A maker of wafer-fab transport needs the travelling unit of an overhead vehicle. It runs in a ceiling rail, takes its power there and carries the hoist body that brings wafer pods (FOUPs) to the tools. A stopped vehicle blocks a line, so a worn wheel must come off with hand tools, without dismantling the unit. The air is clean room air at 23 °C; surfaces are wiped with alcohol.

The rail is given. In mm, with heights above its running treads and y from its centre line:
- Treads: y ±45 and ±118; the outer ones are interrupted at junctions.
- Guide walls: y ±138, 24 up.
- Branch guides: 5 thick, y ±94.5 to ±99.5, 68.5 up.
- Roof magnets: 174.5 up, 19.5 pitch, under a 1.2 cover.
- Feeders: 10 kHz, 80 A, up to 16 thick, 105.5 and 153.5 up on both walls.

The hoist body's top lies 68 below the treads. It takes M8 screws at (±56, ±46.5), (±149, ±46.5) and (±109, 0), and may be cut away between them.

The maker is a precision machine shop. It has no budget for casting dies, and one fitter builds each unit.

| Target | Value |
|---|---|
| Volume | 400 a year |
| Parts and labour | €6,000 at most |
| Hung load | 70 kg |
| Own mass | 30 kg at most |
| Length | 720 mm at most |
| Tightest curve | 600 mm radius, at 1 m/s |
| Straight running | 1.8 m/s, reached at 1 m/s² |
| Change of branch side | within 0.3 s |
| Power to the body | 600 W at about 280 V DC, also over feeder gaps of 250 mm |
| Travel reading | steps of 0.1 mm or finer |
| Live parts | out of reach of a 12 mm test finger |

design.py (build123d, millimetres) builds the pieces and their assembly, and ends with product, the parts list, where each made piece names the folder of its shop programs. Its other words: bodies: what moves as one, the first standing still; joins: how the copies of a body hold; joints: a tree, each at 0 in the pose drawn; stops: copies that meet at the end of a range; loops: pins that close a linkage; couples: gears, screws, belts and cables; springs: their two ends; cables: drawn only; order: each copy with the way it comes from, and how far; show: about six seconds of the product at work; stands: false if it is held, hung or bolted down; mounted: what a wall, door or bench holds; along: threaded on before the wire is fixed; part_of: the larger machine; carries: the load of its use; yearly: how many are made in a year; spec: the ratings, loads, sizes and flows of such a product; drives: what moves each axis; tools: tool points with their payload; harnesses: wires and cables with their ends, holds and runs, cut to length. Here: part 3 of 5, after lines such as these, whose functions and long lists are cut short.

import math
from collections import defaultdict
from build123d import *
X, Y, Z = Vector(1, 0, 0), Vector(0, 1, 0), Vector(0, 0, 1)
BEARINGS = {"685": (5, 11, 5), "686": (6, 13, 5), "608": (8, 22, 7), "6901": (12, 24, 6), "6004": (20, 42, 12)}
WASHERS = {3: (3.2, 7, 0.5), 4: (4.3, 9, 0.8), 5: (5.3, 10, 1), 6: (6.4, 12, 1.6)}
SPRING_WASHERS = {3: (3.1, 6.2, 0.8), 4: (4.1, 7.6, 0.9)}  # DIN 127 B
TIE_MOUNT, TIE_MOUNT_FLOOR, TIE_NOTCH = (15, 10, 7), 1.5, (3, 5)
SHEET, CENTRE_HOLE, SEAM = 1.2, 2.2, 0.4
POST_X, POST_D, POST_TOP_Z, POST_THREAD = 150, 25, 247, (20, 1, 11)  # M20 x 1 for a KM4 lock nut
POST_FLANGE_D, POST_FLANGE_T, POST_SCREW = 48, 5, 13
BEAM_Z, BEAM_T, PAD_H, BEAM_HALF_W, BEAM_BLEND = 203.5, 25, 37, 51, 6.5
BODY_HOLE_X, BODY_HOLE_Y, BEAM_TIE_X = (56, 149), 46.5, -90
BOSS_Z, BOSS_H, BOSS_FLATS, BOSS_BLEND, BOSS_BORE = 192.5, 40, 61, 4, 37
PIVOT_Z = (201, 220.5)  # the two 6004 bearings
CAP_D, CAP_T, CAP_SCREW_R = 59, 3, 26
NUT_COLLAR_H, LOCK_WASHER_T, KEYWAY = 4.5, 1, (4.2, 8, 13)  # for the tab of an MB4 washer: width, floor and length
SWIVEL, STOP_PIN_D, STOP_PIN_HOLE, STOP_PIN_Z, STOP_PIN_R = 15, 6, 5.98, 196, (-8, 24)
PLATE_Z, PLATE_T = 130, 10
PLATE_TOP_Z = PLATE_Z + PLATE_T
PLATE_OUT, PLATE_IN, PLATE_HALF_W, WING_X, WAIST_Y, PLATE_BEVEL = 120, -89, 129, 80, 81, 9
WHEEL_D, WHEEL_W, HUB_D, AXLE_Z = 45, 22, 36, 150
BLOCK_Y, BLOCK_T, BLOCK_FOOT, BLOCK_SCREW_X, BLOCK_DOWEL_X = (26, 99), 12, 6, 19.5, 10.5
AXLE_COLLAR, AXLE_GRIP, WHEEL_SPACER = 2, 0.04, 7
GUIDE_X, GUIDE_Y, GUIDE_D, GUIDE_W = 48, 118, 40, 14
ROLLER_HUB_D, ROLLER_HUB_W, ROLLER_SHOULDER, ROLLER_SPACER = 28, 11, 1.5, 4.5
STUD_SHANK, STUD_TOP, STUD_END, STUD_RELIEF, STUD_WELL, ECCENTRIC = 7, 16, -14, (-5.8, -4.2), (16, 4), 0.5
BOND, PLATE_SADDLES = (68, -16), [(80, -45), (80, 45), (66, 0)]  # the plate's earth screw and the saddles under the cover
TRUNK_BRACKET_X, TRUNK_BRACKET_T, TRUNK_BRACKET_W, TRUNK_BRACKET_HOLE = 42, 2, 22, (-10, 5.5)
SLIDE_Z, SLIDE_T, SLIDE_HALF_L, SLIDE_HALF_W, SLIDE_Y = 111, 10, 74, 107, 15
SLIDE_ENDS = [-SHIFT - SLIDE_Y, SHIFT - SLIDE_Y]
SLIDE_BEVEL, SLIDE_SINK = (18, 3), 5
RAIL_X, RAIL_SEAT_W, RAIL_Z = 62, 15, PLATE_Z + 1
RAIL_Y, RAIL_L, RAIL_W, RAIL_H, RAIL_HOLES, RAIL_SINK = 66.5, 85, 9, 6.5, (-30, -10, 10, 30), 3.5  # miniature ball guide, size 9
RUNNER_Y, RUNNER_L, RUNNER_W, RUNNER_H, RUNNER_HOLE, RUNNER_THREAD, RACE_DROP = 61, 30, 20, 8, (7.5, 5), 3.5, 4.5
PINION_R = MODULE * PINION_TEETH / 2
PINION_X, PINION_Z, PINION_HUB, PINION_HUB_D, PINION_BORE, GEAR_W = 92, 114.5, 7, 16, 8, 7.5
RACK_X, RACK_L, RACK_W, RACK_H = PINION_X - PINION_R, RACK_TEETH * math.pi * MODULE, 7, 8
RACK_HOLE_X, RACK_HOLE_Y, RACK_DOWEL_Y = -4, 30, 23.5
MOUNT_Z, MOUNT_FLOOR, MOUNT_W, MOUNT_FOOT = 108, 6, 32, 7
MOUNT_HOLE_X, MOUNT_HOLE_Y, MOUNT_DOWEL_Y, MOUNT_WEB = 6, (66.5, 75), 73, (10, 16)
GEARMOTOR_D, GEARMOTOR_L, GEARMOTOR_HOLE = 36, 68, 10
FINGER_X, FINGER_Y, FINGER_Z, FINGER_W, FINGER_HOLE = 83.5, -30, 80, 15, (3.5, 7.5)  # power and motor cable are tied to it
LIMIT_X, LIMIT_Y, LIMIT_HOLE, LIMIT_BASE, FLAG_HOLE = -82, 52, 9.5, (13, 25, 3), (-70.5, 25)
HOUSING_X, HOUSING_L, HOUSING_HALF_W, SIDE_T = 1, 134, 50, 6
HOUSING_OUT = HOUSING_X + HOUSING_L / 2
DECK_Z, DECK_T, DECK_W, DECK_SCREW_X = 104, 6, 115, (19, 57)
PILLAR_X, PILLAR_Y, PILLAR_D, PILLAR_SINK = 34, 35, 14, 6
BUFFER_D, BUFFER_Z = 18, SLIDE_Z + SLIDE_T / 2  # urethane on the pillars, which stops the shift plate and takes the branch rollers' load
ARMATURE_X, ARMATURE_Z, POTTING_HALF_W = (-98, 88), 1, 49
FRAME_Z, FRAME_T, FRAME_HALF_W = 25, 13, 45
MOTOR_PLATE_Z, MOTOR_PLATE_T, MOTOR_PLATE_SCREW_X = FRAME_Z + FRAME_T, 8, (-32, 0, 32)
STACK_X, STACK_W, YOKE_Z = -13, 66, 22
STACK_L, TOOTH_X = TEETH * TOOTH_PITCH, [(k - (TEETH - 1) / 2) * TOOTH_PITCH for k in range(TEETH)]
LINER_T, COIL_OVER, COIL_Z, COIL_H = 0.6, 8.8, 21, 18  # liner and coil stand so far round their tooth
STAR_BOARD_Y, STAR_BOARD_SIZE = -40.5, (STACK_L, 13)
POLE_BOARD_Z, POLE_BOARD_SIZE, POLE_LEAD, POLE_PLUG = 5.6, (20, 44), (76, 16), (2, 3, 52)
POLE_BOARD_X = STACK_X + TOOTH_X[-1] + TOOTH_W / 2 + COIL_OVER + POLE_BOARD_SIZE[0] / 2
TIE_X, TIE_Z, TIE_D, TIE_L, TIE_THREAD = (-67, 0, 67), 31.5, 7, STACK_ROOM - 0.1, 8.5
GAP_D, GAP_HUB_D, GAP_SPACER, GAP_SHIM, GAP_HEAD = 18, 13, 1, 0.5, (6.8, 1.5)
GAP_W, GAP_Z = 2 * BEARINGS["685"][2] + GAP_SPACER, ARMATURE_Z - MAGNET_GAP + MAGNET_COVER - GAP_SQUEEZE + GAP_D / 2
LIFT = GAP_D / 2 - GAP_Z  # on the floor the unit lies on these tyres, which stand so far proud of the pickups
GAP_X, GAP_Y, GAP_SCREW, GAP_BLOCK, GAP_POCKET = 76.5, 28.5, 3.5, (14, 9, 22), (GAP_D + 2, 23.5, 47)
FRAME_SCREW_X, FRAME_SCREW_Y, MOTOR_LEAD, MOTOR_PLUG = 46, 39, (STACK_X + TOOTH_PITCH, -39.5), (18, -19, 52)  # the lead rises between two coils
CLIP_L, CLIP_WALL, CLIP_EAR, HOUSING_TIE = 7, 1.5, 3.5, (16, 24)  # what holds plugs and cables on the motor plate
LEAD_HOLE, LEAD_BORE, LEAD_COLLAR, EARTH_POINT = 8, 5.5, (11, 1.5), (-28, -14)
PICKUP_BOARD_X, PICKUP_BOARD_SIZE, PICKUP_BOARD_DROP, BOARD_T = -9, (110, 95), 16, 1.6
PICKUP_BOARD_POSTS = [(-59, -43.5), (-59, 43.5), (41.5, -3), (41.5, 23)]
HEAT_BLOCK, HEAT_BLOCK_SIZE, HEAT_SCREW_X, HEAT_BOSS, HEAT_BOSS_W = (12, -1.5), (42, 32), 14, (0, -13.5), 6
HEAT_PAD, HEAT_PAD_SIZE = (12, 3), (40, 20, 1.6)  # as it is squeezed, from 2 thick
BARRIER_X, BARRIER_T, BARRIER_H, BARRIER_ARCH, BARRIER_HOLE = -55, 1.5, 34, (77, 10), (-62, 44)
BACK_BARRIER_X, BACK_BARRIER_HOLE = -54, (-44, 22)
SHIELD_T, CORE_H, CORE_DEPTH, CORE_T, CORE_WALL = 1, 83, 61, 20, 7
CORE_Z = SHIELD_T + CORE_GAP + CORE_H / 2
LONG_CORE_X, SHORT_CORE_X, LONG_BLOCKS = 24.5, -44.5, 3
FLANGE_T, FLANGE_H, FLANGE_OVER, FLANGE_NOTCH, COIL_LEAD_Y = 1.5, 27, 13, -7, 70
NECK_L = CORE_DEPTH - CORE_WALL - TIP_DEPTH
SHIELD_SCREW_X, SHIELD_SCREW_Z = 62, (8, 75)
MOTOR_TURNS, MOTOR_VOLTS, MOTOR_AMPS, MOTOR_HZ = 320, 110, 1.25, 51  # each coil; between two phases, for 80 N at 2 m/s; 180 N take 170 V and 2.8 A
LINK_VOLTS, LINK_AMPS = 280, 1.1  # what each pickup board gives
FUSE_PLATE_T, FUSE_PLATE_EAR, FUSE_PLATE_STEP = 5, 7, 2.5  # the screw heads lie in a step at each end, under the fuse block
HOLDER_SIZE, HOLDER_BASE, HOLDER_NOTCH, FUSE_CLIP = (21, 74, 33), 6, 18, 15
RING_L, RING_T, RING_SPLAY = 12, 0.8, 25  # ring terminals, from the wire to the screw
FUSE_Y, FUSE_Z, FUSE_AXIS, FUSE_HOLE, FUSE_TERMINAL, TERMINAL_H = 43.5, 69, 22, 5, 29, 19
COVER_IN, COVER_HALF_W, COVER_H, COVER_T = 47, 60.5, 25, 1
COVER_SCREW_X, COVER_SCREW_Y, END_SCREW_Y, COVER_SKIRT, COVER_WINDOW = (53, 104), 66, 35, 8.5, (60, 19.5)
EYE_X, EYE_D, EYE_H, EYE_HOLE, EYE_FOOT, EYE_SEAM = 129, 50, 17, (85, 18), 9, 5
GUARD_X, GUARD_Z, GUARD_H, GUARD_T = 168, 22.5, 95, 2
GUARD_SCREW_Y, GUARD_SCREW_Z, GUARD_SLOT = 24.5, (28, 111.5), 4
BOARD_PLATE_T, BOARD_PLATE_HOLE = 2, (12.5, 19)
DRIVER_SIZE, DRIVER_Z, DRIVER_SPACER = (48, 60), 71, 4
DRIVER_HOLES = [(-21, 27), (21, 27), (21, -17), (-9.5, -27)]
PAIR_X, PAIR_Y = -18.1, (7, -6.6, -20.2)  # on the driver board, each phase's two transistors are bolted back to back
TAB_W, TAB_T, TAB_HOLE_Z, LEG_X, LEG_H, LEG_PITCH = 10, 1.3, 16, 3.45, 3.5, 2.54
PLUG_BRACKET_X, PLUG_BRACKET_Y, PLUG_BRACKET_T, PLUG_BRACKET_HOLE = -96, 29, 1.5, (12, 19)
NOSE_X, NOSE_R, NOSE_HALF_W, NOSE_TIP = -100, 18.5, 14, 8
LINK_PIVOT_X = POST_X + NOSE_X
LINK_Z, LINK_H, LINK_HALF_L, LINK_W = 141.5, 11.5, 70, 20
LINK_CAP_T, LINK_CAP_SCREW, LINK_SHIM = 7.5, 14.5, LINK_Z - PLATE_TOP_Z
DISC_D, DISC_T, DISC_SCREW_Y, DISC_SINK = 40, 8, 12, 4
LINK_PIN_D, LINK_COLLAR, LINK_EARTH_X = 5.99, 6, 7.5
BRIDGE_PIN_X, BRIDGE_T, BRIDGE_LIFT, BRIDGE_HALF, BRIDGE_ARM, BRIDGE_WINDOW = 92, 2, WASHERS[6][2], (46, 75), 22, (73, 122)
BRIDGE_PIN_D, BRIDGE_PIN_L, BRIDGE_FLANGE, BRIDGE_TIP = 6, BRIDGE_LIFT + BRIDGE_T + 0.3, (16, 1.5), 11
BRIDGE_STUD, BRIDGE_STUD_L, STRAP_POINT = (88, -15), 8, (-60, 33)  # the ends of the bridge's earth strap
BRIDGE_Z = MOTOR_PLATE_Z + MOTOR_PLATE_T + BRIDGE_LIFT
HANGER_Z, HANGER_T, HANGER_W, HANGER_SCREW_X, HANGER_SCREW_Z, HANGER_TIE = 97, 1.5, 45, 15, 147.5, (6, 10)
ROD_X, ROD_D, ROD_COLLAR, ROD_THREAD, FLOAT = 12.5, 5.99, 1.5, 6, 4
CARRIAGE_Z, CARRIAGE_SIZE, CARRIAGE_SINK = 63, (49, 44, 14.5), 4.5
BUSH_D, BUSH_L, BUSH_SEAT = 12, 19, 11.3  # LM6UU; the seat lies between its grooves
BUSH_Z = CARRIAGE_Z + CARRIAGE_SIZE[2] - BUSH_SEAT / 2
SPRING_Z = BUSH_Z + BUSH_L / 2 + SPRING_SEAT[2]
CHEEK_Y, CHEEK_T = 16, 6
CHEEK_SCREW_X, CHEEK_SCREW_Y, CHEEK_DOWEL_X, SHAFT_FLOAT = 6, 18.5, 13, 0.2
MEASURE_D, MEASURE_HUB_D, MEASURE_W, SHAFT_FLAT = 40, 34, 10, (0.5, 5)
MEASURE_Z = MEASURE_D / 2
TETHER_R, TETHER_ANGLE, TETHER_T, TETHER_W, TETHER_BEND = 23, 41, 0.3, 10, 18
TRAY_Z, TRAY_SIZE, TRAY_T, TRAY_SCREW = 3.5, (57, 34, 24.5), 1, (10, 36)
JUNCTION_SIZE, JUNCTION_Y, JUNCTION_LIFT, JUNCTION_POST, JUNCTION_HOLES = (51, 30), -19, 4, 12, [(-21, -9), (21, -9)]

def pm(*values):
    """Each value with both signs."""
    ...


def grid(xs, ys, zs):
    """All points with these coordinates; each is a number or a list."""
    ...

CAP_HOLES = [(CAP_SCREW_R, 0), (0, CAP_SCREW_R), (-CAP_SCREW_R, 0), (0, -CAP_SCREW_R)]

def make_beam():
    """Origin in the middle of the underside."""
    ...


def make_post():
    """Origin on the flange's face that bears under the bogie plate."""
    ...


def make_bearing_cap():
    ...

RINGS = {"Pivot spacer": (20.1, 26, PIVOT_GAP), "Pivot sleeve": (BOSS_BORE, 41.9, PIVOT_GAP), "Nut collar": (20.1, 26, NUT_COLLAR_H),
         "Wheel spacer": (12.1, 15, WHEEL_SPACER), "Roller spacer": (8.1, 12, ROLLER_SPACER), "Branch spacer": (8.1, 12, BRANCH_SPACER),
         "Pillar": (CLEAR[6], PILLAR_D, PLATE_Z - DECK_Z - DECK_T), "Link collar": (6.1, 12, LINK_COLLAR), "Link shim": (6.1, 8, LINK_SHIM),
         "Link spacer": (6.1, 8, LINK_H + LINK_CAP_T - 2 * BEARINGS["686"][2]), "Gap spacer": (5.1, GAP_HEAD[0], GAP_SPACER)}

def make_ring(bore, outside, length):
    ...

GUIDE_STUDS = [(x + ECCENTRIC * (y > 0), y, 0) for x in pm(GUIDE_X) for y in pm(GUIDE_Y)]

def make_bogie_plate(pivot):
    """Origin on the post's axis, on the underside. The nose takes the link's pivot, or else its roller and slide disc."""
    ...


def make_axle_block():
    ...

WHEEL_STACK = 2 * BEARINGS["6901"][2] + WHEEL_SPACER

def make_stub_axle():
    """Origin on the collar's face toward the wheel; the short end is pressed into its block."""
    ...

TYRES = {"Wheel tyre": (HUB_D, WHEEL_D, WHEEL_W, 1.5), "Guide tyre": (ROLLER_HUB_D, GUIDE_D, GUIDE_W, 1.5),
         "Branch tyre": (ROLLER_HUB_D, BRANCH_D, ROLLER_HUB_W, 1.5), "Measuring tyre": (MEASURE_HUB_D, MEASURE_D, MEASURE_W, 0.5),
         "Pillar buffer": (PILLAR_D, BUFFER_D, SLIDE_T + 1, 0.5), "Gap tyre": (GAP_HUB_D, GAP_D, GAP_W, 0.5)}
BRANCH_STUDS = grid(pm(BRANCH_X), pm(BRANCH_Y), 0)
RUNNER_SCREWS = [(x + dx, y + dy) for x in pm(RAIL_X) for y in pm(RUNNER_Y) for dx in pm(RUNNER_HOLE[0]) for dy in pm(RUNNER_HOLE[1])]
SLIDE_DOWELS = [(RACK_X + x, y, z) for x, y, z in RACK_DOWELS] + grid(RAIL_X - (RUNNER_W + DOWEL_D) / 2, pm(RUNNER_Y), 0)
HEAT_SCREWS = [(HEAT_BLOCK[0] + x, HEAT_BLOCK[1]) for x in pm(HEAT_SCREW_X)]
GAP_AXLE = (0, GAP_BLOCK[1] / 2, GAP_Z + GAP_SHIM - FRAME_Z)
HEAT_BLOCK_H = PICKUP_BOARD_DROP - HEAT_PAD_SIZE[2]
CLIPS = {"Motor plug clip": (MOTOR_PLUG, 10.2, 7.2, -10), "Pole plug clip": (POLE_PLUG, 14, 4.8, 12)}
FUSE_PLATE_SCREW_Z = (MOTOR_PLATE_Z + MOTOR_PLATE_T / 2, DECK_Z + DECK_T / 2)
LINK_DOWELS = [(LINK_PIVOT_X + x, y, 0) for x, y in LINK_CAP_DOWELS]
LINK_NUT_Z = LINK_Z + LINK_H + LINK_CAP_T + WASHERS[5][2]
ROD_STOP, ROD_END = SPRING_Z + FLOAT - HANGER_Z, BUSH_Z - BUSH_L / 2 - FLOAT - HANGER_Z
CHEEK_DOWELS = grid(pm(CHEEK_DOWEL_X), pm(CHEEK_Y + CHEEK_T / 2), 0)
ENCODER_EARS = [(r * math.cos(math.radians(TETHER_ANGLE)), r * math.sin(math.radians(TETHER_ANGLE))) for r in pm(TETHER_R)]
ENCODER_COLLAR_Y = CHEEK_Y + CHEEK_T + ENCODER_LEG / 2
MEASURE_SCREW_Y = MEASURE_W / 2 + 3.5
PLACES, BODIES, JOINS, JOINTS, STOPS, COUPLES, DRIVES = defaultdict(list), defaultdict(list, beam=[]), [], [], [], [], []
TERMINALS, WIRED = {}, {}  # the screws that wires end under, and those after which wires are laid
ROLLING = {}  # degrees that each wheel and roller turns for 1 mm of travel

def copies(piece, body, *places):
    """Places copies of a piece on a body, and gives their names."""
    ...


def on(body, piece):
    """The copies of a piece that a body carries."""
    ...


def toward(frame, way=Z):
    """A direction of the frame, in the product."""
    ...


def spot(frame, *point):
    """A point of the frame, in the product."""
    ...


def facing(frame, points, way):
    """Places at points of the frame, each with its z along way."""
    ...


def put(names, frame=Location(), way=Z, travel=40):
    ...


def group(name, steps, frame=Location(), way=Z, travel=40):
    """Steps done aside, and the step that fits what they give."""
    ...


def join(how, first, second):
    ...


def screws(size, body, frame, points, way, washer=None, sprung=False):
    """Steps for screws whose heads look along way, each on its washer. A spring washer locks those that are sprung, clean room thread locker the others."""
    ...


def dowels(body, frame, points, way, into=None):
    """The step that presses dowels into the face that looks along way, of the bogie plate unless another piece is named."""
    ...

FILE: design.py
def saddles(body, frame, points):
    """Steps for cable tie saddles that stand on these points, and their screws."""
    return [put(copies("Tie mount", body, *facing(frame, points, Z)), frame, Z, 10),
            *screws("Pan M3x8", body, frame * Pos(0, 0, TIE_MOUNT_FLOOR), points, Z)]


def bearing(size, inner_body, outer_body, place, seat):
    """Inner and outer ring; the outer is pressed into the seat."""
    rings = copies(f"Inner ring {size}", inner_body, place) + copies(f"Outer ring {size}", outer_body, place)
    join("press", rings[1:], seat)
    return rings


def drawn(copy, by, place):
    """The end of a harness at a plug or terminal that is a piece; the wires enter it at its origin."""
    return {"on": copy, "drawn": copy, "by": by, "at": spot(place), "out": toward(place, -Z)}


def hold(frame, at, along, **more):
    return {"at": spot(frame, *at), "along": toward(frame, Vector(along).normalized()), **more}


def hinge(body, on, place, **more):
    JOINTS.append({"name": body, "type": "hinge", "on": on, "moves": body, "at": spot(place), "axis": toward(place), **more})


def tyred(hub, tyre, axis):
    join("overmould", tyre, hub)
    return [{"put": hub}, put(tyre, axis, Z, 25)]


def fit_wheel(name, bogie, foot):
    """A running wheel on its block; the wheel lies on the foot's +y side."""
    axis, = facing(foot, [(0, BLOCK_T / 2 + AXLE_COLLAR, AXLE_Z - PLATE_TOP_Z)], Y)
    block, axle, hub = copies("Axle block", bogie, foot), copies("Stub axle", bogie, axis), copies("Wheel hub", name, axis)
    clip, width = copies("Circlip", bogie, axis * Pos(0, 0, WHEEL_STACK)), BEARINGS["6901"][2]
    join("press", axle, block)
    join("snap", clip, axle)
    hinge(name, bogie, axis * Pos(0, 0, WHEEL_STACK / 2))
    ROLLING[name] = -math.degrees(2 / WHEEL_D) * toward(axis)[1]
    wheel = [*tyred(hub, copies("Wheel tyre", name, axis * Pos(0, 0, WHEEL_W / 2)), axis),
             put(bearing("6901", bogie, name, axis, hub), axis, -Z, 15),
             put(copies("Wheel spacer", bogie, axis * Pos(0, 0, width)), axis, Z, 25),
             put(bearing("6901", bogie, name, axis * Pos(0, 0, width + WHEEL_SPACER), hub), axis, Z, 15)]
    unit = [{"put": block}, put(axle, axis, Z, 20), *group(name, wheel, axis, Z, 30), put(clip, axis, Z, 10)]
    pins = dowels(bogie, foot, grid(pm(BLOCK_DOWEL_X), 0, 0), Z)
    return pins + group(name + " unit", unit) + screws("Cap M5x16", bogie, foot, grid(pm(BLOCK_SCREW_X), 0, BLOCK_FOOT), Z)


def fit_roller(name, carrier, seat, tyre, stud, spacer):
    """A roller that stands on a plate, along the seat's z."""
    race = seat * Pos(0, 0, RINGS[spacer][2])
    middle = race * Pos(0, 0, ROLLER_HUB_W / 2 - ROLLER_SHOULDER)
    hub, clip = copies("Roller hub", name, middle), copies("Bore circlip", name, race * Pos(0, 0, BEARINGS["608"][2]))
    join("snap", clip, hub)
    hinge(name, carrier, middle)
    ROLLING[name] = math.copysign(math.degrees(2 / TYRES[tyre][1]), spot(seat)[1])
    unit = [*tyred(hub, copies(tyre, name, middle), middle), put(bearing("608", carrier, name, race, hub), seat, Z, 15),
            put(clip, seat, Z, 10), put(copies(stud, carrier, seat), seat, Z, 35), put(copies(spacer, carrier, seat), seat, -Z, 22)]
    return group(name, unit, seat, Z, 20)


def fit_running_gear(end, bogie, frame):
    post = copies("Post", bogie, frame * Pos(0, 0, PLATE_Z))
    pin = copies("Stop pin", bogie, *facing(frame, [(-STOP_PIN_R[0], 0, STOP_PIN_Z)], -X))
    join("press", pin, post)
    STOPS.extend({"joint": bogie, "at": a, "between": [*pin, "Beam-1"]} for a in pm(SWIVEL))
    steps = [put(post, frame, -Z, 130), *screws("Countersunk M4x12", bogie, frame, grid(pm(POST_SCREW), pm(POST_SCREW), PLATE_Z - POST_FLANGE_T), -Z),
             put(pin, frame, -X, 25), *screws("Cap M4x8", bogie, frame, [(*BOND, PLATE_TOP_Z)], Z, "Washer M4", sprung=True)]
    TERMINALS[end, "bond"], = steps[-1]["put"]
    bracket = frame * Pos(TRUNK_BRACKET_X, 0, PLATE_TOP_Z)
    steps += [*saddles(bogie, frame, [(x, y, PLATE_TOP_Z) for x, y in PLATE_SADDLES]), put(copies("Trunk bracket", bogie, bracket)),
              *screws("Cap M4x8", bogie, bracket, grid(TRUNK_BRACKET_HOLE[0], pm(TRUNK_BRACKET_HOLE[1]), TRUNK_BRACKET_T), Z)]
    for k, y in enumerate(pm(*BLOCK_Y)):
        steps += fit_wheel(f"{end} wheel {k + 1}", bogie, frame * Pos(0, y, PLATE_TOP_Z) * Rot(0, 0, 180 * (y < 0)))
    for k, (x, y, z) in enumerate(grid(pm(GUIDE_X), pm(GUIDE_Y), PLATE_TOP_Z)):
        stud = "Eccentric stud" if y > 0 else "Roller stud"
        steps += fit_roller(f"{end} guide roller {k + 1}", bogie, frame * Pos(x, y, z), "Guide tyre", stud, "Roller spacer")
    return steps + [put(copies("Stop nut M6", bogie, *facing(frame * Pos(0, 0, PLATE_Z + STUD_WELL[1]), GUIDE_STUDS, -Z)), frame, -Z, 12)]

def fit_selector(end, bogie, frame):
    """Ball guides and shift plate."""
    slide, shift = f"{end} selector", SLIDE_Y * toward(frame, Y)[1]
    plate = frame * Pos(0, shift, SLIDE_Z)
    JOINTS.append({"name": slide, "type": "slide", "on": bogie, "moves": slide, "at": spot(plate), "axis": [0, 1, 0], "range": SLIDE_ENDS})
    steps = []
    for x, s, _ in grid(pm(RAIL_X), pm(1), 0):
        runner, rail = copies("Guide runner", slide, plate * Pos(x, s * RUNNER_Y, SLIDE_T)), frame * Pos(x, s * RAIL_Y, RAIL_Z)
        under = [y for y in RAIL_HOLES if abs(s * (RAIL_Y - RUNNER_Y) + y - shift) < RUNNER_L / 2]
        free, covered = (screws("Cap M3x10", bogie, rail, grid(0, ys, RAIL_SINK - RAIL_H), -Z)[0] for ys in ([y for y in RAIL_HOLES if y not in under], under))
        steps += [put(copies("Guide rail", bogie, rail) + runner, frame, -Z, 15), free, {**covered, "aside": {runner[0]: [0, SLIDE_ENDS[0], 0]}}]
    for y in pm(LIMIT_Y):
        at = frame * Pos(LIMIT_X, y, PLATE_Z)
        steps += [put(copies("Slot sensor", bogie, at), frame, -Z, 15), *screws("Pan M3x8", bogie, at, grid(0, pm(LIMIT_HOLE), -LIMIT_BASE[2]), -Z)]
    carrier, rack = copies("Shift plate", slide, plate), copies("Rack", slide, plate * Pos(RACK_X, 0, SLIDE_T))
    unit = [{"put": carrier}, *dowels(slide, plate * Pos(0, 0, SLIDE_T), SLIDE_DOWELS, Z, carrier), put(rack),
            *screws("Cap M3x12", slide, plate, grid(RACK_X + RACK_HOLE_X, pm(RACK_HOLE_Y), SLIDE_SINK), -Z),
            put(copies("Flag", slide, plate * Pos(FLAG_HOLE[0], 0, 0)), frame, -Z, 15),
            *screws("Pan M3x6", slide, plate, grid(FLAG_HOLE[0], pm(FLAG_HOLE[1]), -SHEET), -Z)]
    for k, seat in enumerate(facing(plate, BRANCH_STUDS, -Z)):
        unit += fit_roller(f"{end} branch roller {k + 1}", slide, seat, "Branch tyre", "Branch stud", "Branch spacer")
    unit.append(put(copies("Thin nut M6", slide, *facing(plate * Pos(0, 0, SLIDE_T), BRANCH_STUDS, Z)), travel=6))  # they lock the studs
    return steps + group(slide, unit, frame, -Z) + screws("Cap M3x8", slide, plate, [(x, y, SLIDE_SINK) for x, y in RUNNER_SCREWS], -Z)


def fit_selector_drive(end, bogie, frame):
    slide, gear, ratio = f"{end} selector", f"{end} pinion", -math.degrees(toward(frame, Y)[1] / PINION_R)
    motor, finger = frame * Pos(PINION_X, 0, MOUNT_Z), frame * Pos(FINGER_X, FINGER_Y, MOUNT_Z)
    turned = motor * Rot(0, 0, ratio * SLIDE_Y)
    hinge(gear, bogie, motor)
    drive = copies("Gearmotor case", bogie, motor) + copies("Gearmotor shaft", gear, turned)
    pinion = copies("Pinion", gear, turned * Pos(0, 0, PINION_Z - MOUNT_Z))
    COUPLES.append({"follows": gear, "drive": slide, "ratio": ratio, "between": pinion + on(slide, "Rack")})
    # 1.1 N m at 110 rpm on the pinion
    DRIVES.append({"joint": slide, "by": drive, "rated": 60, "peak": 130, "speed": 200, "brake": True})
    unit = [{"put": copies("Motor mount", bogie, motor)}, put(drive, frame, -Z, 30),
            *screws("Countersunk M3x12", bogie, motor, grid(pm(GEARMOTOR_HOLE), pm(GEARMOTOR_HOLE), MOUNT_FLOOR), Z),
            put(copies("Board plate", bogie, motor * Pos(BOARD_PLATE_HOLE[0], 0, MOUNT_FLOOR)), frame, X, 15),
            *screws("Pan M3x8", bogie, motor, grid(BOARD_PLATE_HOLE[0], pm(BOARD_PLATE_HOLE[1]), MOUNT_FLOOR + BOARD_PLATE_T), Z),
            put(copies("Tie finger", bogie, finger), frame, -Z, 70), *screws("Pan M3x6", bogie, finger, grid(pm(FINGER_HOLE[0]), FINGER_HOLE[1], -SHEET), -Z),
            put(pinion, travel=20), *screws("Set M4x4", gear, turned, [(-7.5, 0, PINION_Z + PINION_HUB / 2 - MOUNT_Z)], -X)]
    feet = grid(pm(MOUNT_HOLE_X), pm(*MOUNT_HOLE_Y), PLATE_Z - MOUNT_FOOT - MOUNT_Z)
    pins = dowels(bogie, frame, grid(PINION_X, pm(MOUNT_DOWEL_Y), PLATE_Z), -Z)
    return pins + group(f"{end} selector drive", unit, frame, -Z, 30) + screws("Cap M3x16", bogie, motor, feet, -Z, "Washer M3")


def fit_gap_roller(name, bogie, head):
    """A tyred roller on its block, in a pocket of the resin; the roller lies on the head's +y side."""
    block = head * Pos(0, 0, -GAP_SHIM)
    axis, = facing(block, [GAP_AXLE], Y)
    race, middle, second = axis * Pos(0, 0, GAP_SPACER), axis * Pos(0, 0, GAP_SPACER + GAP_W / 2), Pos(0, 0, BEARINGS["685"][2] + GAP_SPACER)
    hub = copies("Gap hub", name, middle)
    hinge(name, bogie, middle)
    ROLLING[name] = math.degrees(2 / GAP_D) * toward(axis)[1]
    unit = [*tyred(hub, copies("Gap tyre", name, middle), middle), put(bearing("685", bogie, name, race, hub), axis, -Z, 15),
            put(copies("Gap spacer", bogie, axis * second), axis, Z, 15), put(bearing("685", bogie, name, race * second, hub), axis, Z, 15),
            put(copies("Gap stud", bogie, axis), axis, Z, 25), put(copies("Gap spacer", bogie, axis), axis, -Z, 15),
            put(copies("Gap block", bogie, block), axis, -Z, 15)]
    return [put(copies("Gap shim", bogie, block), head, -Z, 30), *group(name, unit, head, -Z, 30),
            *screws("Cap M3x12", bogie, head, grid(pm(GAP_SCREW), 0, FRAME_T / 2), Z)]


def fit_bridge_pin(end, bogie, frame):
    """The pin on a motor plate; the right one takes the cable bridge with it."""
    top = MOTOR_PLATE_Z + MOTOR_PLATE_T
    foot = frame * Pos(BRIDGE_PIN_X - POST_X, 0, top)
    steps = [put(copies("Washer M6", bogie, foot), travel=5)]
    if end == "right":
        hinge("bridge", bogie, Pos(BRIDGE_PIN_X, 0, BRIDGE_Z))
        bridge, stud = copies("Cable bridge", "bridge", Pos(0, 0, BRIDGE_Z)), copies("Clinch stud M3", "bridge", Pos(*BRIDGE_STUD, BRIDGE_Z))
        join("press", stud, bridge)
        stack = {"Washer M3": 0, "Spring washer M3": WASHERS[3][2], "Nut M3": WASHERS[3][2] + SPRING_WASHERS[3][2]}
        unit = [{"put": bridge}, put(stud, way=-Z, travel=12),
                *(put(copies(piece, "bridge", Pos(*BRIDGE_STUD, BRIDGE_Z + BRIDGE_T + z)), travel=10) for piece, z in stack.items())]
        steps += [*group("cable bridge", unit, travel=10), *screws("Cap M4x8", bogie, frame, [(*STRAP_POINT, top)], Z, "Washer M4", sprung=True)]
        TERMINALS["strap"], = steps[-1]["put"]
    return [*steps, put(copies("Bridge pin", bogie, foot), travel=12), *screws("Cap M3x12", bogie, foot, [(0, 0, BRIDGE_PIN_L + BRIDGE_FLANGE[1])], Z)]


def fit_armature(end, bogie, frame):
    """The potted linear motor on its plate. Its leads are soldered to the open boards and tested, and pass through the bushes before the resin is poured."""
    yoke, top = frame * Pos(STACK_X, 0, YOKE_Z), MOTOR_PLATE_Z + MOTOR_PLATE_T
    stack, potting = copies("Armature stack", bogie, yoke), copies("Potting", bogie, frame)
    liners = copies("Tooth liner", bogie, *facing(yoke, grid(TOOTH_X, 0, 0), Z))
    coils = copies("Armature coil", bogie, *facing(yoke, grid(TOOTH_X, 0, COIL_Z - YOKE_Z), Z))
    star = copies("Star board", bogie, frame * Pos(STACK_X, STAR_BOARD_Y, COIL_Z))
    poles = copies("Pole board", bogie, *facing(frame, [(POLE_BOARD_X, 0, POLE_BOARD_Z)], -Z))
    rim, plate = copies("Armature frame", bogie, frame * Pos(0, 0, FRAME_Z)), copies("Motor plate", bogie, frame * Pos(0, 0, MOTOR_PLATE_Z))
    pins = copies("Tie pin", bogie, *facing(yoke, grid(TIE_X, 0, TIE_Z - YOKE_Z), Y))
    bush, pole_bush = (copies(piece, bogie, *facing(frame, [(*at, FRAME_Z)], -Z)) for piece, at in (("Lead bush", MOTOR_LEAD), ("Pole bush", POLE_LEAD)))
    join("glue", liners + pins + potting, stack)
    JOINS.extend([coil, liner, "glue"] for coil, liner in zip(coils, liners))
    join("solder", coils, star)
    join("glue", poles, coils[-1:] + potting)
    join("press", bush + pole_bush, rim)
    unit = [{"put": stack}, put(liners, frame, -Z, 25), put(coils, frame, -Z, 25), put(star, travel=20), put(poles, frame, X, 10),
            put(pins, frame, Y, 75), *group(f"{end} armature frame", [{"put": rim}, put(bush + pole_bush, frame, -Z, 25)], travel=20)]
    for s in pm(1):
        unit += screws("Cap M4x20", bogie, yoke, grid(TIE_X, s * FRAME_HALF_W, TIE_Z - YOKE_Z), s * Y, "Washer M4")
    unit.append({"put": potting, "in_place": "poured"})
    for k, y in enumerate(pm(GAP_Y)):
        unit += fit_gap_roller(f"{end} gap roller {k + 1}", bogie, frame * Pos(GAP_X, y, FRAME_Z) * Rot(0, 0, 180 * (y < 0)))
    unit += [put(plate), *screws("Countersunk M4x16", bogie, frame, grid(pm(FRAME_SCREW_X), pm(FRAME_SCREW_Y), top), Z),
             *screws("Cap M4x8", bogie, frame, [(*EARTH_POINT, top)], Z, "Washer M4", sprung=True)]
    TERMINALS[end, "earth"], = unit[-1]["put"]
    for clip, ((x, y, _), *_, ear) in CLIPS.items():
        unit += [put(copies(clip, bogie, frame * Pos(x, y, top)), travel=15), *screws("Pan M3x8", bogie, frame, [(x, y + ear, top + CLIP_WALL)], Z)]
    unit += saddles(bogie, frame, [(*HOUSING_TIE, top)]) + fit_bridge_pin(end, bogie, frame)
    WIRED[end, "motor plate"], = unit[-1]["put"]
    return group(f"{end} armature", unit, frame, -Z, 60)


def fit_pickup(name, bogie, wall, hand, with_strip):
    """Long and short core in their shield, on a side plate; hand is the way of the bogie's outer end along the wall's x."""
    back = wall * Pos(0, SIDE_T + SHIELD_T, CORE_Z)
    shield = copies("Pickup shield", bogie, back * Pos(0, -SHIELD_T, 0))
    unit = [{"put": shield}]
    for kind, blocks, x in (("Long", LONG_BLOCKS, hand * LONG_CORE_X), ("Short", 1, hand * SHORT_CORE_X)):
        row = [back * Pos(x + (k - (blocks - 1) / 2) * CORE_T, 0, 0) for k in range(blocks)]
        cores, tips = copies("E core", bogie, *row), copies("Pole tip", bogie, *(p * Pos(0, CORE_WALL + NECK_L, 0) for p in row))
        neck = back * Pos(x, CORE_WALL, 0) * Rot(-90, 0, 180)
        flanges = copies(f"{kind} coil flange", bogie, neck, neck * Pos(0, 0, NECK_L - FLANGE_T))
        former, coil = copies(f"{kind} coil former", bogie, neck), copies(f"{kind} pickup coil", bogie, neck * Pos(0, 0, FLANGE_T))
        join("glue", cores, shield + flanges[:1])
        join("glue", coil + flanges, former)
        JOINS.extend([tip, core, "glue"] for tip, core in zip(tips, cores))
        bobbin = [{"put": former}, put(flanges[:1], wall, -Y, 5), put(flanges[1:], wall, Y, 5), {"put": coil, "in_place": "wound"}]
        unit += [*(put([core], wall, Y, 65) for core in cores), *group(f"{name} {kind.lower()} bobbin", bobbin, wall, Y, 65),
                 *(put([tip], wall, Y, 65) for tip in tips)]
        if with_strip and blocks > 1:
            foil = copies("Tip strip", bogie, *facing(back, [(x, CORE_DEPTH, (CORE_WALL - CORE_H) / 2 - 0.25)], Y))
            join("glue", foil, cores)
            unit.append(put(foil, wall, Y, 5))
    seats = grid(pm(SHIELD_SCREW_X), SIDE_T + SHIELD_T, SHIELD_SCREW_Z)
    return group(name, unit, wall, Y, 30) + screws("Cap M4x8", bogie, wall, seats, Y, "Washer M4")


def fit_housing(end, bogie, frame):
    walls = {s: frame * Pos(HOUSING_X, s * HOUSING_HALF_W, 0) * Rot(0, 0, 180 * (s < 0)) for s in pm(1)}
    block, pad = copies("Heat block", bogie, frame * Pos(0, 0, DECK_Z)), copies("Heat pad", bogie, frame * Pos(*HEAT_PAD, DECK_Z - HEAT_BLOCK_H))
    join("glue", pad, block)
    box = [{"put": copies("Deck", bogie, frame * Pos(0, 0, DECK_Z))}, put(block, frame, -Z, 10),
           *screws("Countersunk M3x12", bogie, frame, [(x, y, DECK_Z + DECK_T) for x, y in HEAT_SCREWS], Z), put(pad, frame, -Z, 10),
           put(copies("Back barrier", bogie, frame * Pos(0, 0, DECK_Z)), frame, -Z, 10),
           *screws("Pan M3x8", bogie, frame, grid(BACK_BARRIER_HOLE[0], pm(BACK_BARRIER_HOLE[1]), DECK_Z - GUARD_T), -Z, "Washer M3")]
    for wall in walls.values():
        box += [put(copies("Side plate", bogie, wall * Pos(0, 0, ARMATURE_Z)), frame, -Z, 10),
                *screws("Countersunk M3x12", bogie, wall, grid(pm(*DECK_SCREW_X), SIDE_T / 2, DECK_Z + DECK_T), Z)]
    board_z = DECK_Z - PICKUP_BOARD_DROP
    steps = []
    for k, foot in enumerate(facing(frame, grid(pm(PILLAR_X), pm(PILLAR_Y), DECK_Z + DECK_T), Z)):
        buffer = copies("Pillar buffer", bogie, foot * Pos(0, 0, BUFFER_Z - DECK_Z - DECK_T))
        STOPS.append({"joint": f"{end} selector", "at": SLIDE_ENDS[spot(foot)[1] < 0], "between": on(f"{end} selector", "Shift plate") + buffer})
        steps += group(f"{end} pillar {k + 1}", tyred(copies("Pillar", bogie, foot), buffer, foot), frame, -Z, 30)
    # Four screws from the wheels' side hold the housing, so that it comes off whole, with armature, pickups and board.
    steps += [*group(f"{end} housing", box, frame, -Z, 30),
              *screws("Cap M6x30", bogie, frame, grid(pm(PILLAR_X), pm(PILLAR_Y), PLATE_TOP_Z - PILLAR_SINK), Z),
              put(copies("Board standoff", bogie, *facing(frame, [(x, y, DECK_Z) for x, y in PICKUP_BOARD_POSTS], -Z)), frame, -Z, 12),
              put(copies("Pickup board", bogie, *facing(frame, [(PICKUP_BOARD_X, 0, board_z)], -Z)), frame, -Z, 95),
              *screws("Pan M3x8", bogie, frame, [(*HEAT_BOSS, board_z - BOARD_T)], -Z),  # draws the board up against the heat pad
              *screws("Pan M3x6", bogie, frame, [(x, y, board_z - BOARD_T) for x, y in PICKUP_BOARD_POSTS], -Z),
              *fit_armature(end, bogie, frame)]
    for wall in walls.values():
        steps += screws("Countersunk M4x16", bogie, wall, grid(MOTOR_PLATE_SCREW_X, SIDE_T, MOTOR_PLATE_Z + MOTOR_PLATE_T / 2), Y)
    floor = frame * Pos(0, 0, MOTOR_PLATE_Z + MOTOR_PLATE_T)
    steps += [{"put": copies("Mouth barrier", bogie, floor), "path": [toward(frame, move) for move in (-20 * X, 8 * Z, -40 * X)]},
              *screws("Cap M3x8", bogie, floor, grid(BARRIER_HOLE[0], pm(BARRIER_HOLE[1]), BARRIER_T), Z, sprung=True)]  # they earth it too
    for k, (s, wall) in enumerate(walls.items()):
        steps += fit_pickup(f"{end} pickup {k + 1}", bogie, wall, s, end == "left")
    WIRED[end, "pickups"] = steps[-1]["put"][0]
    return steps


def fit_driver(end, bogie, board):
    card = copies("Driver board", bogie, board)
    unit = [{"put": card}]
    for y in PAIR_Y:
        pair = board * Pos(PAIR_X, y, BOARD_T)
        for kind, turn in (("PNP", 180), ("NPN", 0)):
            case, tab = (copies(f"{kind} {piece}", bogie, pair * Rot(0, 0, turn)) for piece in ("case", "tab"))
            join("solder", tab, card)
            unit.append(put(case + tab, board, Z, 10))
        unit += [*screws("Pan M3x6", bogie, pair, [(-TAB_T, 0, TAB_HOLE_Z)], -X),
                 put(copies("Nut M3", bogie, *facing(pair, [(TAB_T, 0, TAB_HOLE_Z)], X)), pair, X, 5)]
    return group(f"{end} driver", unit, board, Z, 10)


def fit_fuse(end, bogie, frame, k):
    """A fuse block and its plate go on when the plugs in the housing are made."""
    s = pm(1)[k]
    panel, = facing(frame, [(HOUSING_OUT, s * FUSE_Y, FUSE_Z)], X)
    at = panel * Pos(0, 0, FUSE_PLATE_T)
    holder, fuse = copies("Fuse holder", bogie, at), copies("Fuse", bogie, *facing(at, [(0, 0, FUSE_AXIS)], Y))
    cover = copies("Fuse cover", bogie, at * Rot(0, 0, 180 * (s < 0)))
    join("snap", fuse + cover, holder)
    barrels = [at * Pos(0, y, TERMINAL_H + RING_T / 2) * Rot(0, 0, turn) * Rot(-90, 0, 0) * Pos(0, 0, -RING_L)
               for y, turn in zip(pm(FUSE_TERMINAL), (s * RING_SPLAY, 180 - s * RING_SPLAY))]
    rings = copies("Ring terminal", bogie, *barrels)
    TERMINALS[end, k] = [{**drawn(ring, "ring M4", place), "after": ring} for ring, place in zip(rings, barrels)]
    return [put(copies("Fuse plate", bogie, panel), frame, X, 60),
            *screws("Pan M3x8", bogie, frame, grid(HOUSING_OUT + FUSE_PLATE_T - FUSE_PLATE_STEP, s * FUSE_Y, FUSE_PLATE_SCREW_Z), X),
            put(holder, at, Z, 60), *screws("Pan M3x10", bogie, at, grid(0, pm(FUSE_HOLE), HOLDER_BASE), Z),
            put(rings, at, Z, 20), *screws("Pan M4x8", bogie, at, grid(0, pm(FUSE_TERMINAL), TERMINAL_H + RING_T), Z, sprung=True), put(fuse, at, Z, 20),
            put(cover, at, Z, 30)]


def fit_outer_end(end, bogie, frame):
    """Fuses, driver board, obstacle sensor, cover and guard."""
    board, = facing(frame, [(PLATE_OUT + DRIVER_SPACER, 0, DRIVER_Z)], X)
    bracket = frame * Pos(PLATE_OUT + COVER_T, 0, PLATE_Z + PLATE_T / 2)
    roof = copies("Guard bracket", bogie, bracket)
    nuts = copies("Clinch nut M3", bogie, *facing(frame, grid(GUARD_X - SHEET, pm(GUARD_SCREW_Y), GUARD_SCREW_Z[1]), -X))
    join("press", nuts, roof)
    return [*fit_fuse(end, bogie, frame, 0), *fit_fuse(end, bogie, frame, 1),
            put(copies("Board spacer", bogie, *(board * Pos(x, y, -DRIVER_SPACER) for x, y in DRIVER_HOLES)), frame, X, 10),
            *fit_driver(end, bogie, board),
            *screws("Pan M2x8", bogie, board, [(x, y, BOARD_T) for x, y in DRIVER_HOLES], Z),
            put(copies("Obstacle sensor", bogie, frame * Pos(EYE_X, 0, PLATE_TOP_Z))),
            *screws("Cap M3x16", bogie, frame, grid(EYE_HOLE[0], pm(EYE_HOLE[1]), PLATE_TOP_Z + EYE_FOOT), Z),
            put(copies("Cover", bogie, frame * Pos(PLATE_OUT, 0, PLATE_TOP_Z)), frame, X, 110),
            *screws("Cap M3x8", bogie, frame, grid(COVER_SCREW_X, pm(COVER_SCREW_Y), PLATE_TOP_Z + COVER_T), Z, "Washer M3"),
            *group(f"{end} guard bracket", [{"put": roof}, put(nuts, frame, -X, 5)], frame, X, 40),
            *screws("Cap M3x10", bogie, bracket, grid(SHEET, pm(END_SCREW_Y), 0), X, "Washer M3"),
            put(copies("Guard standoff", bogie, *facing(frame, grid(ARMATURE_X[1], pm(GUARD_SCREW_Y), GUARD_SCREW_Z[0]), X)), frame, X, 15),
            put(copies("Guard", bogie, frame * Pos(GUARD_X, 0, GUARD_Z)), frame, X, 75),
            *screws("Pan M3x8", bogie, frame, grid(GUARD_X + GUARD_T, pm(GUARD_SCREW_Y), GUARD_SCREW_Z), X, "Wide washer M3")]


FRAMES = {"right": Pos(POST_X, 0, 0), "left": Pos(-POST_X, 0, 0) * Rot(0, 0, 180)}


def fit_bogie(end):
    bogie, frame = f"{end} bogie", FRAMES[end]
    hinge(bogie, "beam", frame * Pos(0, 0, BOSS_Z + BOSS_H / 2), range=pm(SWIVEL), after={f"{other} bogie": 0 for other in FRAMES if other != end})
    steps = [{"put": copies(f"{end.capitalize()} bogie plate", bogie, frame * Pos(0, 0, PLATE_Z))}, *fit_running_gear(end, bogie, frame)]
    if end == "left":
        disc = frame * Pos(NOSE_X, 0, PLATE_Z - DISC_T)
        steps += [put(copies("Slide disc", bogie, disc), frame, -Z, 10), *screws("Cap M3x10", bogie, disc, grid(0, pm(DISC_SCREW_Y), DISC_SINK), -Z)]
    for y in pm(PLUG_BRACKET_Y):
        at = frame * Pos(PLUG_BRACKET_X, y, PLATE_TOP_Z)
        steps += [put(copies("Plug bracket", bogie, at), travel=50), *screws("Cap M3x8", bogie, at, grid(PLUG_BRACKET_HOLE, 0, PLUG_BRACKET_T), Z)]
    return steps + [step for fit in (fit_selector, fit_selector_drive, fit_housing, fit_outer_end) for step in fit(end, bogie, frame)]


def fit_link():
    """The link on the right bogie. Its cap is screwed down when both bearings are on the pin."""
    bogie, pivot, width = "right bogie", Pos(LINK_PIVOT_X, 0, 0), BEARINGS["686"][2]
    cap_z = LINK_Z + LINK_H
    link, cap = copies("Link", "link", Pos(0, 0, LINK_Z)), copies("Link cap", "link", pivot * Pos(0, 0, cap_z))
    hinge("link", bogie, pivot * Pos(0, 0, cap_z))
    unit = [{"put": link}, put(bearing("686", bogie, "link", pivot * Pos(0, 0, LINK_Z), link), way=-Z, travel=10),
            *dowels("link", Pos(0, 0, cap_z), LINK_DOWELS, Z, link),
            *screws("Pan M3x8", "link", Location(), [(LINK_EARTH_X, 0, cap_z)], Z, "Washer M3", sprung=True)]
    lid = [{"put": cap}, put(bearing("686", bogie, "link", pivot * Pos(0, 0, cap_z + LINK_CAP_T - width), cap), travel=10)]
    return [put(copies("Link pin", bogie, pivot * Pos(0, 0, PLATE_Z)), way=-Z, travel=42),
            *(put(copies(piece, bogie, *facing(pivot, [(0, 0, PLATE_Z - drop)], -Z)), way=-Z)
              for piece, drop in (("Link collar", 0), ("Washer M5", LINK_COLLAR), ("Stop nut M5", LINK_COLLAR + WASHERS[5][2]))),
            put(copies("Link shim", bogie, pivot * Pos(0, 0, PLATE_TOP_Z))), *group("link", unit),
            put(copies("Link spacer", bogie, pivot * Pos(0, 0, LINK_Z + width))), *group("link cap", lid),
            *screws("Cap M4x16", "link", pivot, grid(pm(LINK_CAP_SCREW), 0, cap_z + LINK_CAP_T), Z, "Washer M4"),
            *(put(copies(piece, bogie, pivot * Pos(0, 0, LINK_NUT_Z + z)), travel=12)
              for piece, z in (("Washer M5", -WASHERS[5][2]), ("Stop nut M5", 0)))]


def fit_link_roller():
    """Closes the link on the left bogie."""
    bogie, nose = "left bogie", Pos(-LINK_PIVOT_X, 0, PLATE_TOP_Z)
    hinge("link roller", bogie, nose * Pos(0, 0, LINK_SHIM))
    steps = [put(copies("Link shim", bogie, nose), travel=20), put(bearing("686", bogie, "link roller", nose * Pos(0, 0, LINK_SHIM), []), travel=20),
             put(copies("Link stud", bogie, nose), travel=25)]
    WIRED["bogies"], = steps[-1]["put"]
    return steps

def fit_encoder():
    body, wheel, world = "encoder carriage", "measuring wheel", Location()
    centre, outside, top = Pos(0, 0, MEASURE_Z), CHEEK_Y + CHEEK_T, CARRIAGE_Z + CARRIAGE_SIZE[2]
    axis, = facing(centre, [(0, 0, 0)], Y)
    JOINTS.append({"name": body, "type": "slide", "on": "link", "moves": body, "at": spot(world, 0, 0, top), "axis": [0, 0, 1], "range": pm(FLOAT),
                   "holds_by": "load"})  # what the wheel rolls on presses it in against the springs
    hinge(wheel, body, axis)
    ROLLING[wheel] = math.degrees(2 / MEASURE_D)
    block, bushes = copies("Carriage", body, Pos(0, 0, CARRIAGE_Z)), copies("Ball bush", body, *facing(world, grid(pm(ROD_X), 0, BUSH_Z), Z))
    seats = copies("Spring seat", body, *facing(world, grid(pm(ROD_X), 0, BUSH_Z + BUSH_L / 2), Z))
    join("press", bushes, block)
    guide = [{"put": block}, put(bushes, travel=20)]
    for s in pm(1):
        clips = copies("Circlip", body, *facing(world, grid(pm(ROD_X), 0, BUSH_Z + s * BUSH_SEAT / 2), s * Z))
        JOINS.extend([clip, bush, "snap"] for clip, bush in zip(clips, bushes))
        guide.append(put(clips, way=s * Z, travel=10))
    cheeks = []
    for s, piece in ((1, "Encoder cheek"), (-1, "Tray cheek")):
        at = centre * Rot(0, 0, 180 * (s < 0)) * Pos(0, CHEEK_Y, 0)
        cheek = copies(piece, body, at)
        cheeks += group(piece.lower(), [{"put": cheek}, put(bearing("686", wheel, body, *facing(at, [(0, 0, 0)], Y), cheek), at, -Y, 10)], at, Y, 30)
    rotor = [*tyred(copies("Measuring hub", wheel, axis), copies("Measuring tyre", wheel, axis), axis),
             put(copies("Measuring shaft", wheel, axis), way=Y), *screws("Set M3x4", wheel, centre, [(7.5, MEASURE_SCREW_Y, 0)], X)]
    tray_at = Pos(0, -outside, TRAY_Z)
    board = tray_at * Pos(0, JUNCTION_Y, JUNCTION_LIFT)
    tray, feet = copies("Tray", body, tray_at), copies("Clinch standoff", body, *(tray_at * Pos(x, JUNCTION_Y + y, 0) for x, y in JUNCTION_HOLES))
    posts = copies("Board post", body, *facing(board, [(x, y, BOARD_T) for x, y in JUNCTION_HOLES], Z))
    join("press", feet, tray)
    encoder = [*copies("Encoder case", body, centre * Pos(0, outside, 0)), *copies("Encoder shaft", wheel, axis * Pos(0, 0, outside)),
               *copies("Encoder tether", body, axis * Pos(0, 0, outside) * Rot(0, 0, -TETHER_ANGLE))]
    carriage = [*dowels(body, Pos(0, 0, CARRIAGE_Z), CHEEK_DOWELS, -Z, block), *group(wheel, rotor + cheeks, way=-Z, travel=20),
                *screws("Cap M3x16", body, world, grid(pm(CHEEK_SCREW_X), pm(CHEEK_SCREW_Y), top - CARRIAGE_SINK), Z),
                put(encoder, way=Y, travel=30), *screws("Pan M3x6", body, centre, [(x, outside + TETHER_T, z) for x, z in ENCODER_EARS], Y),
                *screws("Set M3x4", wheel, centre, [(6.5, ENCODER_COLLAR_Y, 0)], X),
                *group("tray", [{"put": tray}, put(feet, way=-Z, travel=8), put(copies("Junction board", body, board), travel=45),
                                put(posts, travel=12)], way=-Y, travel=20),
                *screws("Pan M3x6", body, world, grid(pm(TRAY_SCREW[0]), -outside - TRAY_T, TRAY_SCREW[1]), -Y)]
    rods = copies("Guide rod", "link", *facing(world, grid(pm(ROD_X), 0, HANGER_Z), Z))
    ends = screws("Pan M3x6", "link", world, grid(pm(ROD_X), 0, HANGER_Z + ROD_END), -Z, "Wide washer M3")
    STOPS.extend([{"joint": body, "at": FLOAT, "between": [seats[0], rods[0]]}, {"joint": body, "at": -FLOAT, "between": [bushes[0], ends[0]["put"][0]]}])
    unit = [*guide, put(seats, travel=5), put(copies("Encoder spring", "link", *facing(world, grid(pm(ROD_X), 0, SPRING_Z), Z)), travel=10),
            put(rods, travel=45), *ends, *carriage,
            put(copies("Outer hanger", "link", Pos(0, 0, HANGER_Z)), travel=10),
            put(copies("Inner hanger", "link", Pos(0, 0, HANGER_Z) * Rot(0, 0, 180)), travel=60),
            *screws("Cap M4x8", "link", world, grid(pm(ROD_X), 0, HANGER_Z + 2 * HANGER_T), Z)]
    steps = group("encoder unit", unit, way=-Z, travel=120)
    for s in pm(1):
        steps += screws("Cap M3x8", "link", world, grid(pm(HANGER_SCREW_X), s * (LINK_W / 2 + HANGER_T), HANGER_SCREW_Z), s * Y, "Washer M3")
    return steps


BEAM_TIE = Pos(BEAM_TIE_X, 0, BEAM_Z) * Rot(0, 0, -45) * Rot(180, 0, 0)


def fit_beam():
    beam, top, width = copies("Beam", "beam", Pos(0, 0, BEAM_Z)), BOSS_Z + BOSS_H, BEARINGS["6004"][2]
    unit, locks = [{"put": beam}], []
    for end, frame in FRAMES.items():
        bogie = f"{end} bogie"
        unit += [put(bearing("6004", bogie, "beam", frame * Pos(0, 0, PIVOT_Z[0]), beam), travel=50),
                 put(copies("Pivot spacer", bogie, frame * Pos(0, 0, PIVOT_Z[0] + width))),
                 put(copies("Pivot sleeve", "beam", frame * Pos(0, 0, PIVOT_Z[0] + width))),
                 put(bearing("6004", bogie, "beam", frame * Pos(0, 0, PIVOT_Z[1]), beam), travel=25),
                 put(copies("Bearing cap", "beam", frame * Pos(0, 0, top)), travel=15),
                 *screws("Cap M3x10", "beam", frame, [(x, y, top + CAP_T) for x, y in CAP_HOLES], Z)]
        locks += [put(copies(piece, bogie, frame * Pos(0, 0, top + z)), travel=25)
                  for piece, z in (("Nut collar", 0), ("Lock washer", NUT_COLLAR_H), ("Lock nut", NUT_COLLAR_H + LOCK_WASHER_T))]
    return group("beam", unit + saddles("beam", BEAM_TIE, [(0, 0, 0)]), travel=70) + locks


# The nets on the pins of each plug
NETS = {"eye": "+24V 0V SLOW STOP", "aerials": "A1 A2 B1 B2", "limits": "+24V 0V LIMIT1 LIMIT2", "control": "+24V 0V RUN DIR BRAKE ALARM",
        "power": "OUT+ DC-", "bridge": "BRIDGE+ DC-", "motor": "U V W PE PE", "gearmotor": "MU MV MW +5V 0V HU HV HW", "brake": "VM RELEASE",
        "spare": "+24V 0V", "halls": "+5V 0V POLE1 POLE2 POLE3 HEAT", "pulses": "A+ A- B+ B-", "supply": "+5V 0V",
        "long coil 1": "COIL1 - FUSED1", "long coil 2": "FUSED2 - COIL2", "short coil 1": "COIL_A1 COIL_A2", "short coil 2": "COIL_B2 COIL_B1"}
NETS["poles"], NETS["data"] = (f"{NETS[name]} SCREEN" for name in ("halls", "aerials"))
NETS["encoder"] = f"{NETS['supply']} {NETS['pulses']}"
# The cables of a trunk: kind, diameter, amps, the cores where the jacket is stripped, and the plug for the vehicle body.
# A screen's drain wire has the last pin. That of the motor cable is earthed at both ends, the others in the vehicle body.
TRUNK = {"eye": ("4x0.14 cable", 4.2, 0.15, "0.14 mm2", "Eye plug"), "data": ("4x0.14 screened cable", 5, 0.1, "0.14 mm2", "Data plug"),
         "limits": ("4x0.25 cable", 4.8, 0.05, "0.25 mm2", "Limit plug"), "control": ("6x0.22 cable", 6.4, 1.3, "0.22 mm2", "Signal plug"),
         "poles": ("6x0.14 screened cable", 5, 0.02, "0.14 mm2", "Hall plug"),
         "power": ("2x1 cable", 6.2, LINK_AMPS, "1 mm2", "Power plug"), "motor": ("4x0.5 screened cable", 6.2, MOTOR_AMPS, "0.5 mm2", "Motor plug")}
# The plugs that hang free: kind, diameter of the marker sleeve, width, height, length, ways and pitch. None fits the socket of another kind of cable.
PLUGS = {"Supply plug": ("JST XA 3", 6.4, 9.8, 6.4, 8.5, (3, 1), 2.5), "Sensor plug": ("JST XA 4", 6.4, 12.3, 6.4, 8.5, (4, 1), 2.5),
         "Data plug": ("JST XA 5", 6.4, 14.8, 6.4, 8.5, (5, 1), 2.5), "Signal plug": ("JST XA 6", 8, 17.3, 6.4, 8.5, (6, 1), 2.5),
         "Hall plug": ("JST XA 7", 8, 19.8, 6.4, 8.5, (7, 1), 2.5), "Eye plug": ("JST PA 4", 6.4, 10, 5.3, 8, (4, 1), 2),
         "Limit plug": ("JST PA 5", 6.4, 12, 5.3, 8, (5, 1), 2), "Spare plug": ("JST PA 2", 3.6, 6, 5.3, 8, (2, 1), 2),
         "Power plug": ("Mini-Fit 2x2", 8, 9.6, 9.6, 20, (2, 2), 4.2), "Motor plug": ("Mini-Fit 5x1", 8, 22.2, 5.4, 20, (5, 1), 4.2),
         "Ring terminal": ("ring M4", 3.6)}
SPARE_PLUGS = {"right": ((58, -16, 99), Z - X, [[0, 0, -12], [-18, 0, 0], [0, -PLATE_HALF_W, 0]]), "left": ((-46, 0, 100), Z)}
# Until the vehicle body is fitted, each trunk lies coiled and tied to itself:
# centre, the two half axes, the shift from turn to turn, and the way from the cover into the coil.
COILS = {"right": ((304, 34, 200), (-28, -48, 10), (64, -24, -10), (10, -3, -18), [(212, 1, 207), (239, 0, 216)]),
         "left": ((-181, -43, 246), (8, 0, 60), (9, -63, 0), (-13, 12, 2), [(-199, 7, 210), (-190, 18, 234)])}
# The packing ties round each coil: the radius of their ends, the span between these, and where the trunk passes each tie first and last.
COIL_TIES = {"right": (10.5, 32, [(-0.05, 3.95), (1.05, 5.05)]), "left": (12, 18, [(-0.45, 1.55), (0.45, 2.45)])}
# Where a trunk forks or its wrap ends: half turns, the wrap up to there, and each cable that leaves
# (its plug's place and way, and where its jacket ends if it is stripped back).
FORKS = {"right": [(-0.05, "ties", {"power": ((331, -51, 169), -Z, (304, -29, 208))}),
                   (0.35, "ties", {"control": ((352, 104, 190), Y - X, (380, 22, 191)), "eye": ((360, 102, 166), Y - X, (388, 26, 180))}),
                   (1.45, "ties", {"earth": ((232, 16, 222), -X - Y)}),
                   (3.05, "ties", {"data": ((254, 90, 181), -X, (306, 94, 171)), "limits": ((258, 96, 197), -X, (308, 95, 178))}),
                   (3.95, "ties", {}),
                   (5.05, None, {"poles": ((274, 98, 160), -X), "motor": ((274, 82, 154), -X)})],
         "left": [(-0.45, "ties", {}),
                  (1.2, "light grey spiral", {"earth": ((-214, 6, 236), Z)}),
                  (1.55, "ties", {"eye": ((-236, 31, 300), Z - X), "data": ((-201, 27, 312), Z), "limits": ((-216, 47, 312), Z)}),
                  (2.45, "ties", {"control": ((-202, -43, 213), Y), "poles": ((-187, -49, 218), Y, (-188, -86, 228))}),
                  (3.2, "ties", {"power": ((-219, 24, 262), Z), "motor": ((-224, 39, 264), Z)})]}
LOOSE_ENDS, MARKERS = {}, []


def coiled(end, halves):
    """Place and way of a trunk's coil after so many half turns."""
    centre, first, second, shift = map(Vector, COILS[end][:4])
    c, s = math.cos(math.pi * halves), math.sin(math.pi * halves)
    return centre + first * c + second * s + shift * (halves / 2), (second * c - first * s + shift / math.tau).normalized()


def loose_plug(name, piece, body, at, way, path=None):
    place, (kind, sleeve, *housing) = Plane(at, z_dir=way).location, PLUGS[piece]
    plug, = copies(piece, body, place)
    MARKERS.append((body, place, sleeve))
    LOOSE_ENDS[name] = {**drawn(plug, kind, place), **({"row": toward(place, X), "keyed": "by its ways; right and left by their marker sleeves"} if housing else {})}
    return {"put": [plug], "path": path} if path else put([plug], place, -Z, 6)


def fit_plugs():
    steps = [loose_plug("pulses", "Sensor plug", "beam", (-68, 128, 173), (0.9, 0.1, -0.3)),
             loose_plug("supply", "Supply plug", "beam", (-48, 130, 180), (0.9, 0.1, 0.3))]
    for end in FRAMES:
        steps += [loose_plug(f"{end} spare", "Spare plug", f"{end} bogie", *SPARE_PLUGS[end]),
                  *(loose_plug(f"{end} {name}", TRUNK.get(name, ["Ring terminal"])[-1], f"{end} bogie", at, way)
                    for *_, tails in FORKS[end] for name, (at, way, *_) in tails.items())]
    return steps


ORDER = [*fit_bogie("right"), *fit_link(), *group("left bogie", fit_bogie("left"), way=-X, travel=80), *fit_link_roller(), *fit_encoder(), *fit_beam(),
         *fit_plugs()]


def placed(piece, shape):
    return [Pos(0, 0, LIFT) * place * shape for place in PLACES[piece]]


if __name__ == "__main__":
    assembly = Compound(children=[
        *placed("Beam", make_beam()),  # Beam
        *placed("Bearing cap", make_bearing_cap()),  # Bearing cap
        *placed("Post", make_post()),  # Post
        *placed("Pivot spacer", make_ring(*RINGS["Pivot spacer"])),  # Pivot spacer
        *placed("Pivot sleeve", make_ring(*RINGS["Pivot sleeve"])),  # Pivot sleeve
        *placed("Nut collar", make_ring(*RINGS["Nut collar"])),  # Nut collar
        *placed("Right bogie plate", make_bogie_plate(pivot=True)),  # Right bogie plate
        *placed("Left bogie plate", make_bogie_plate(pivot=False)),  # Left bogie plate
        *placed("Axle block", make_axle_block()),  # Axle block
        *placed("Stub axle", make_stub_axle()),  # Stub axle
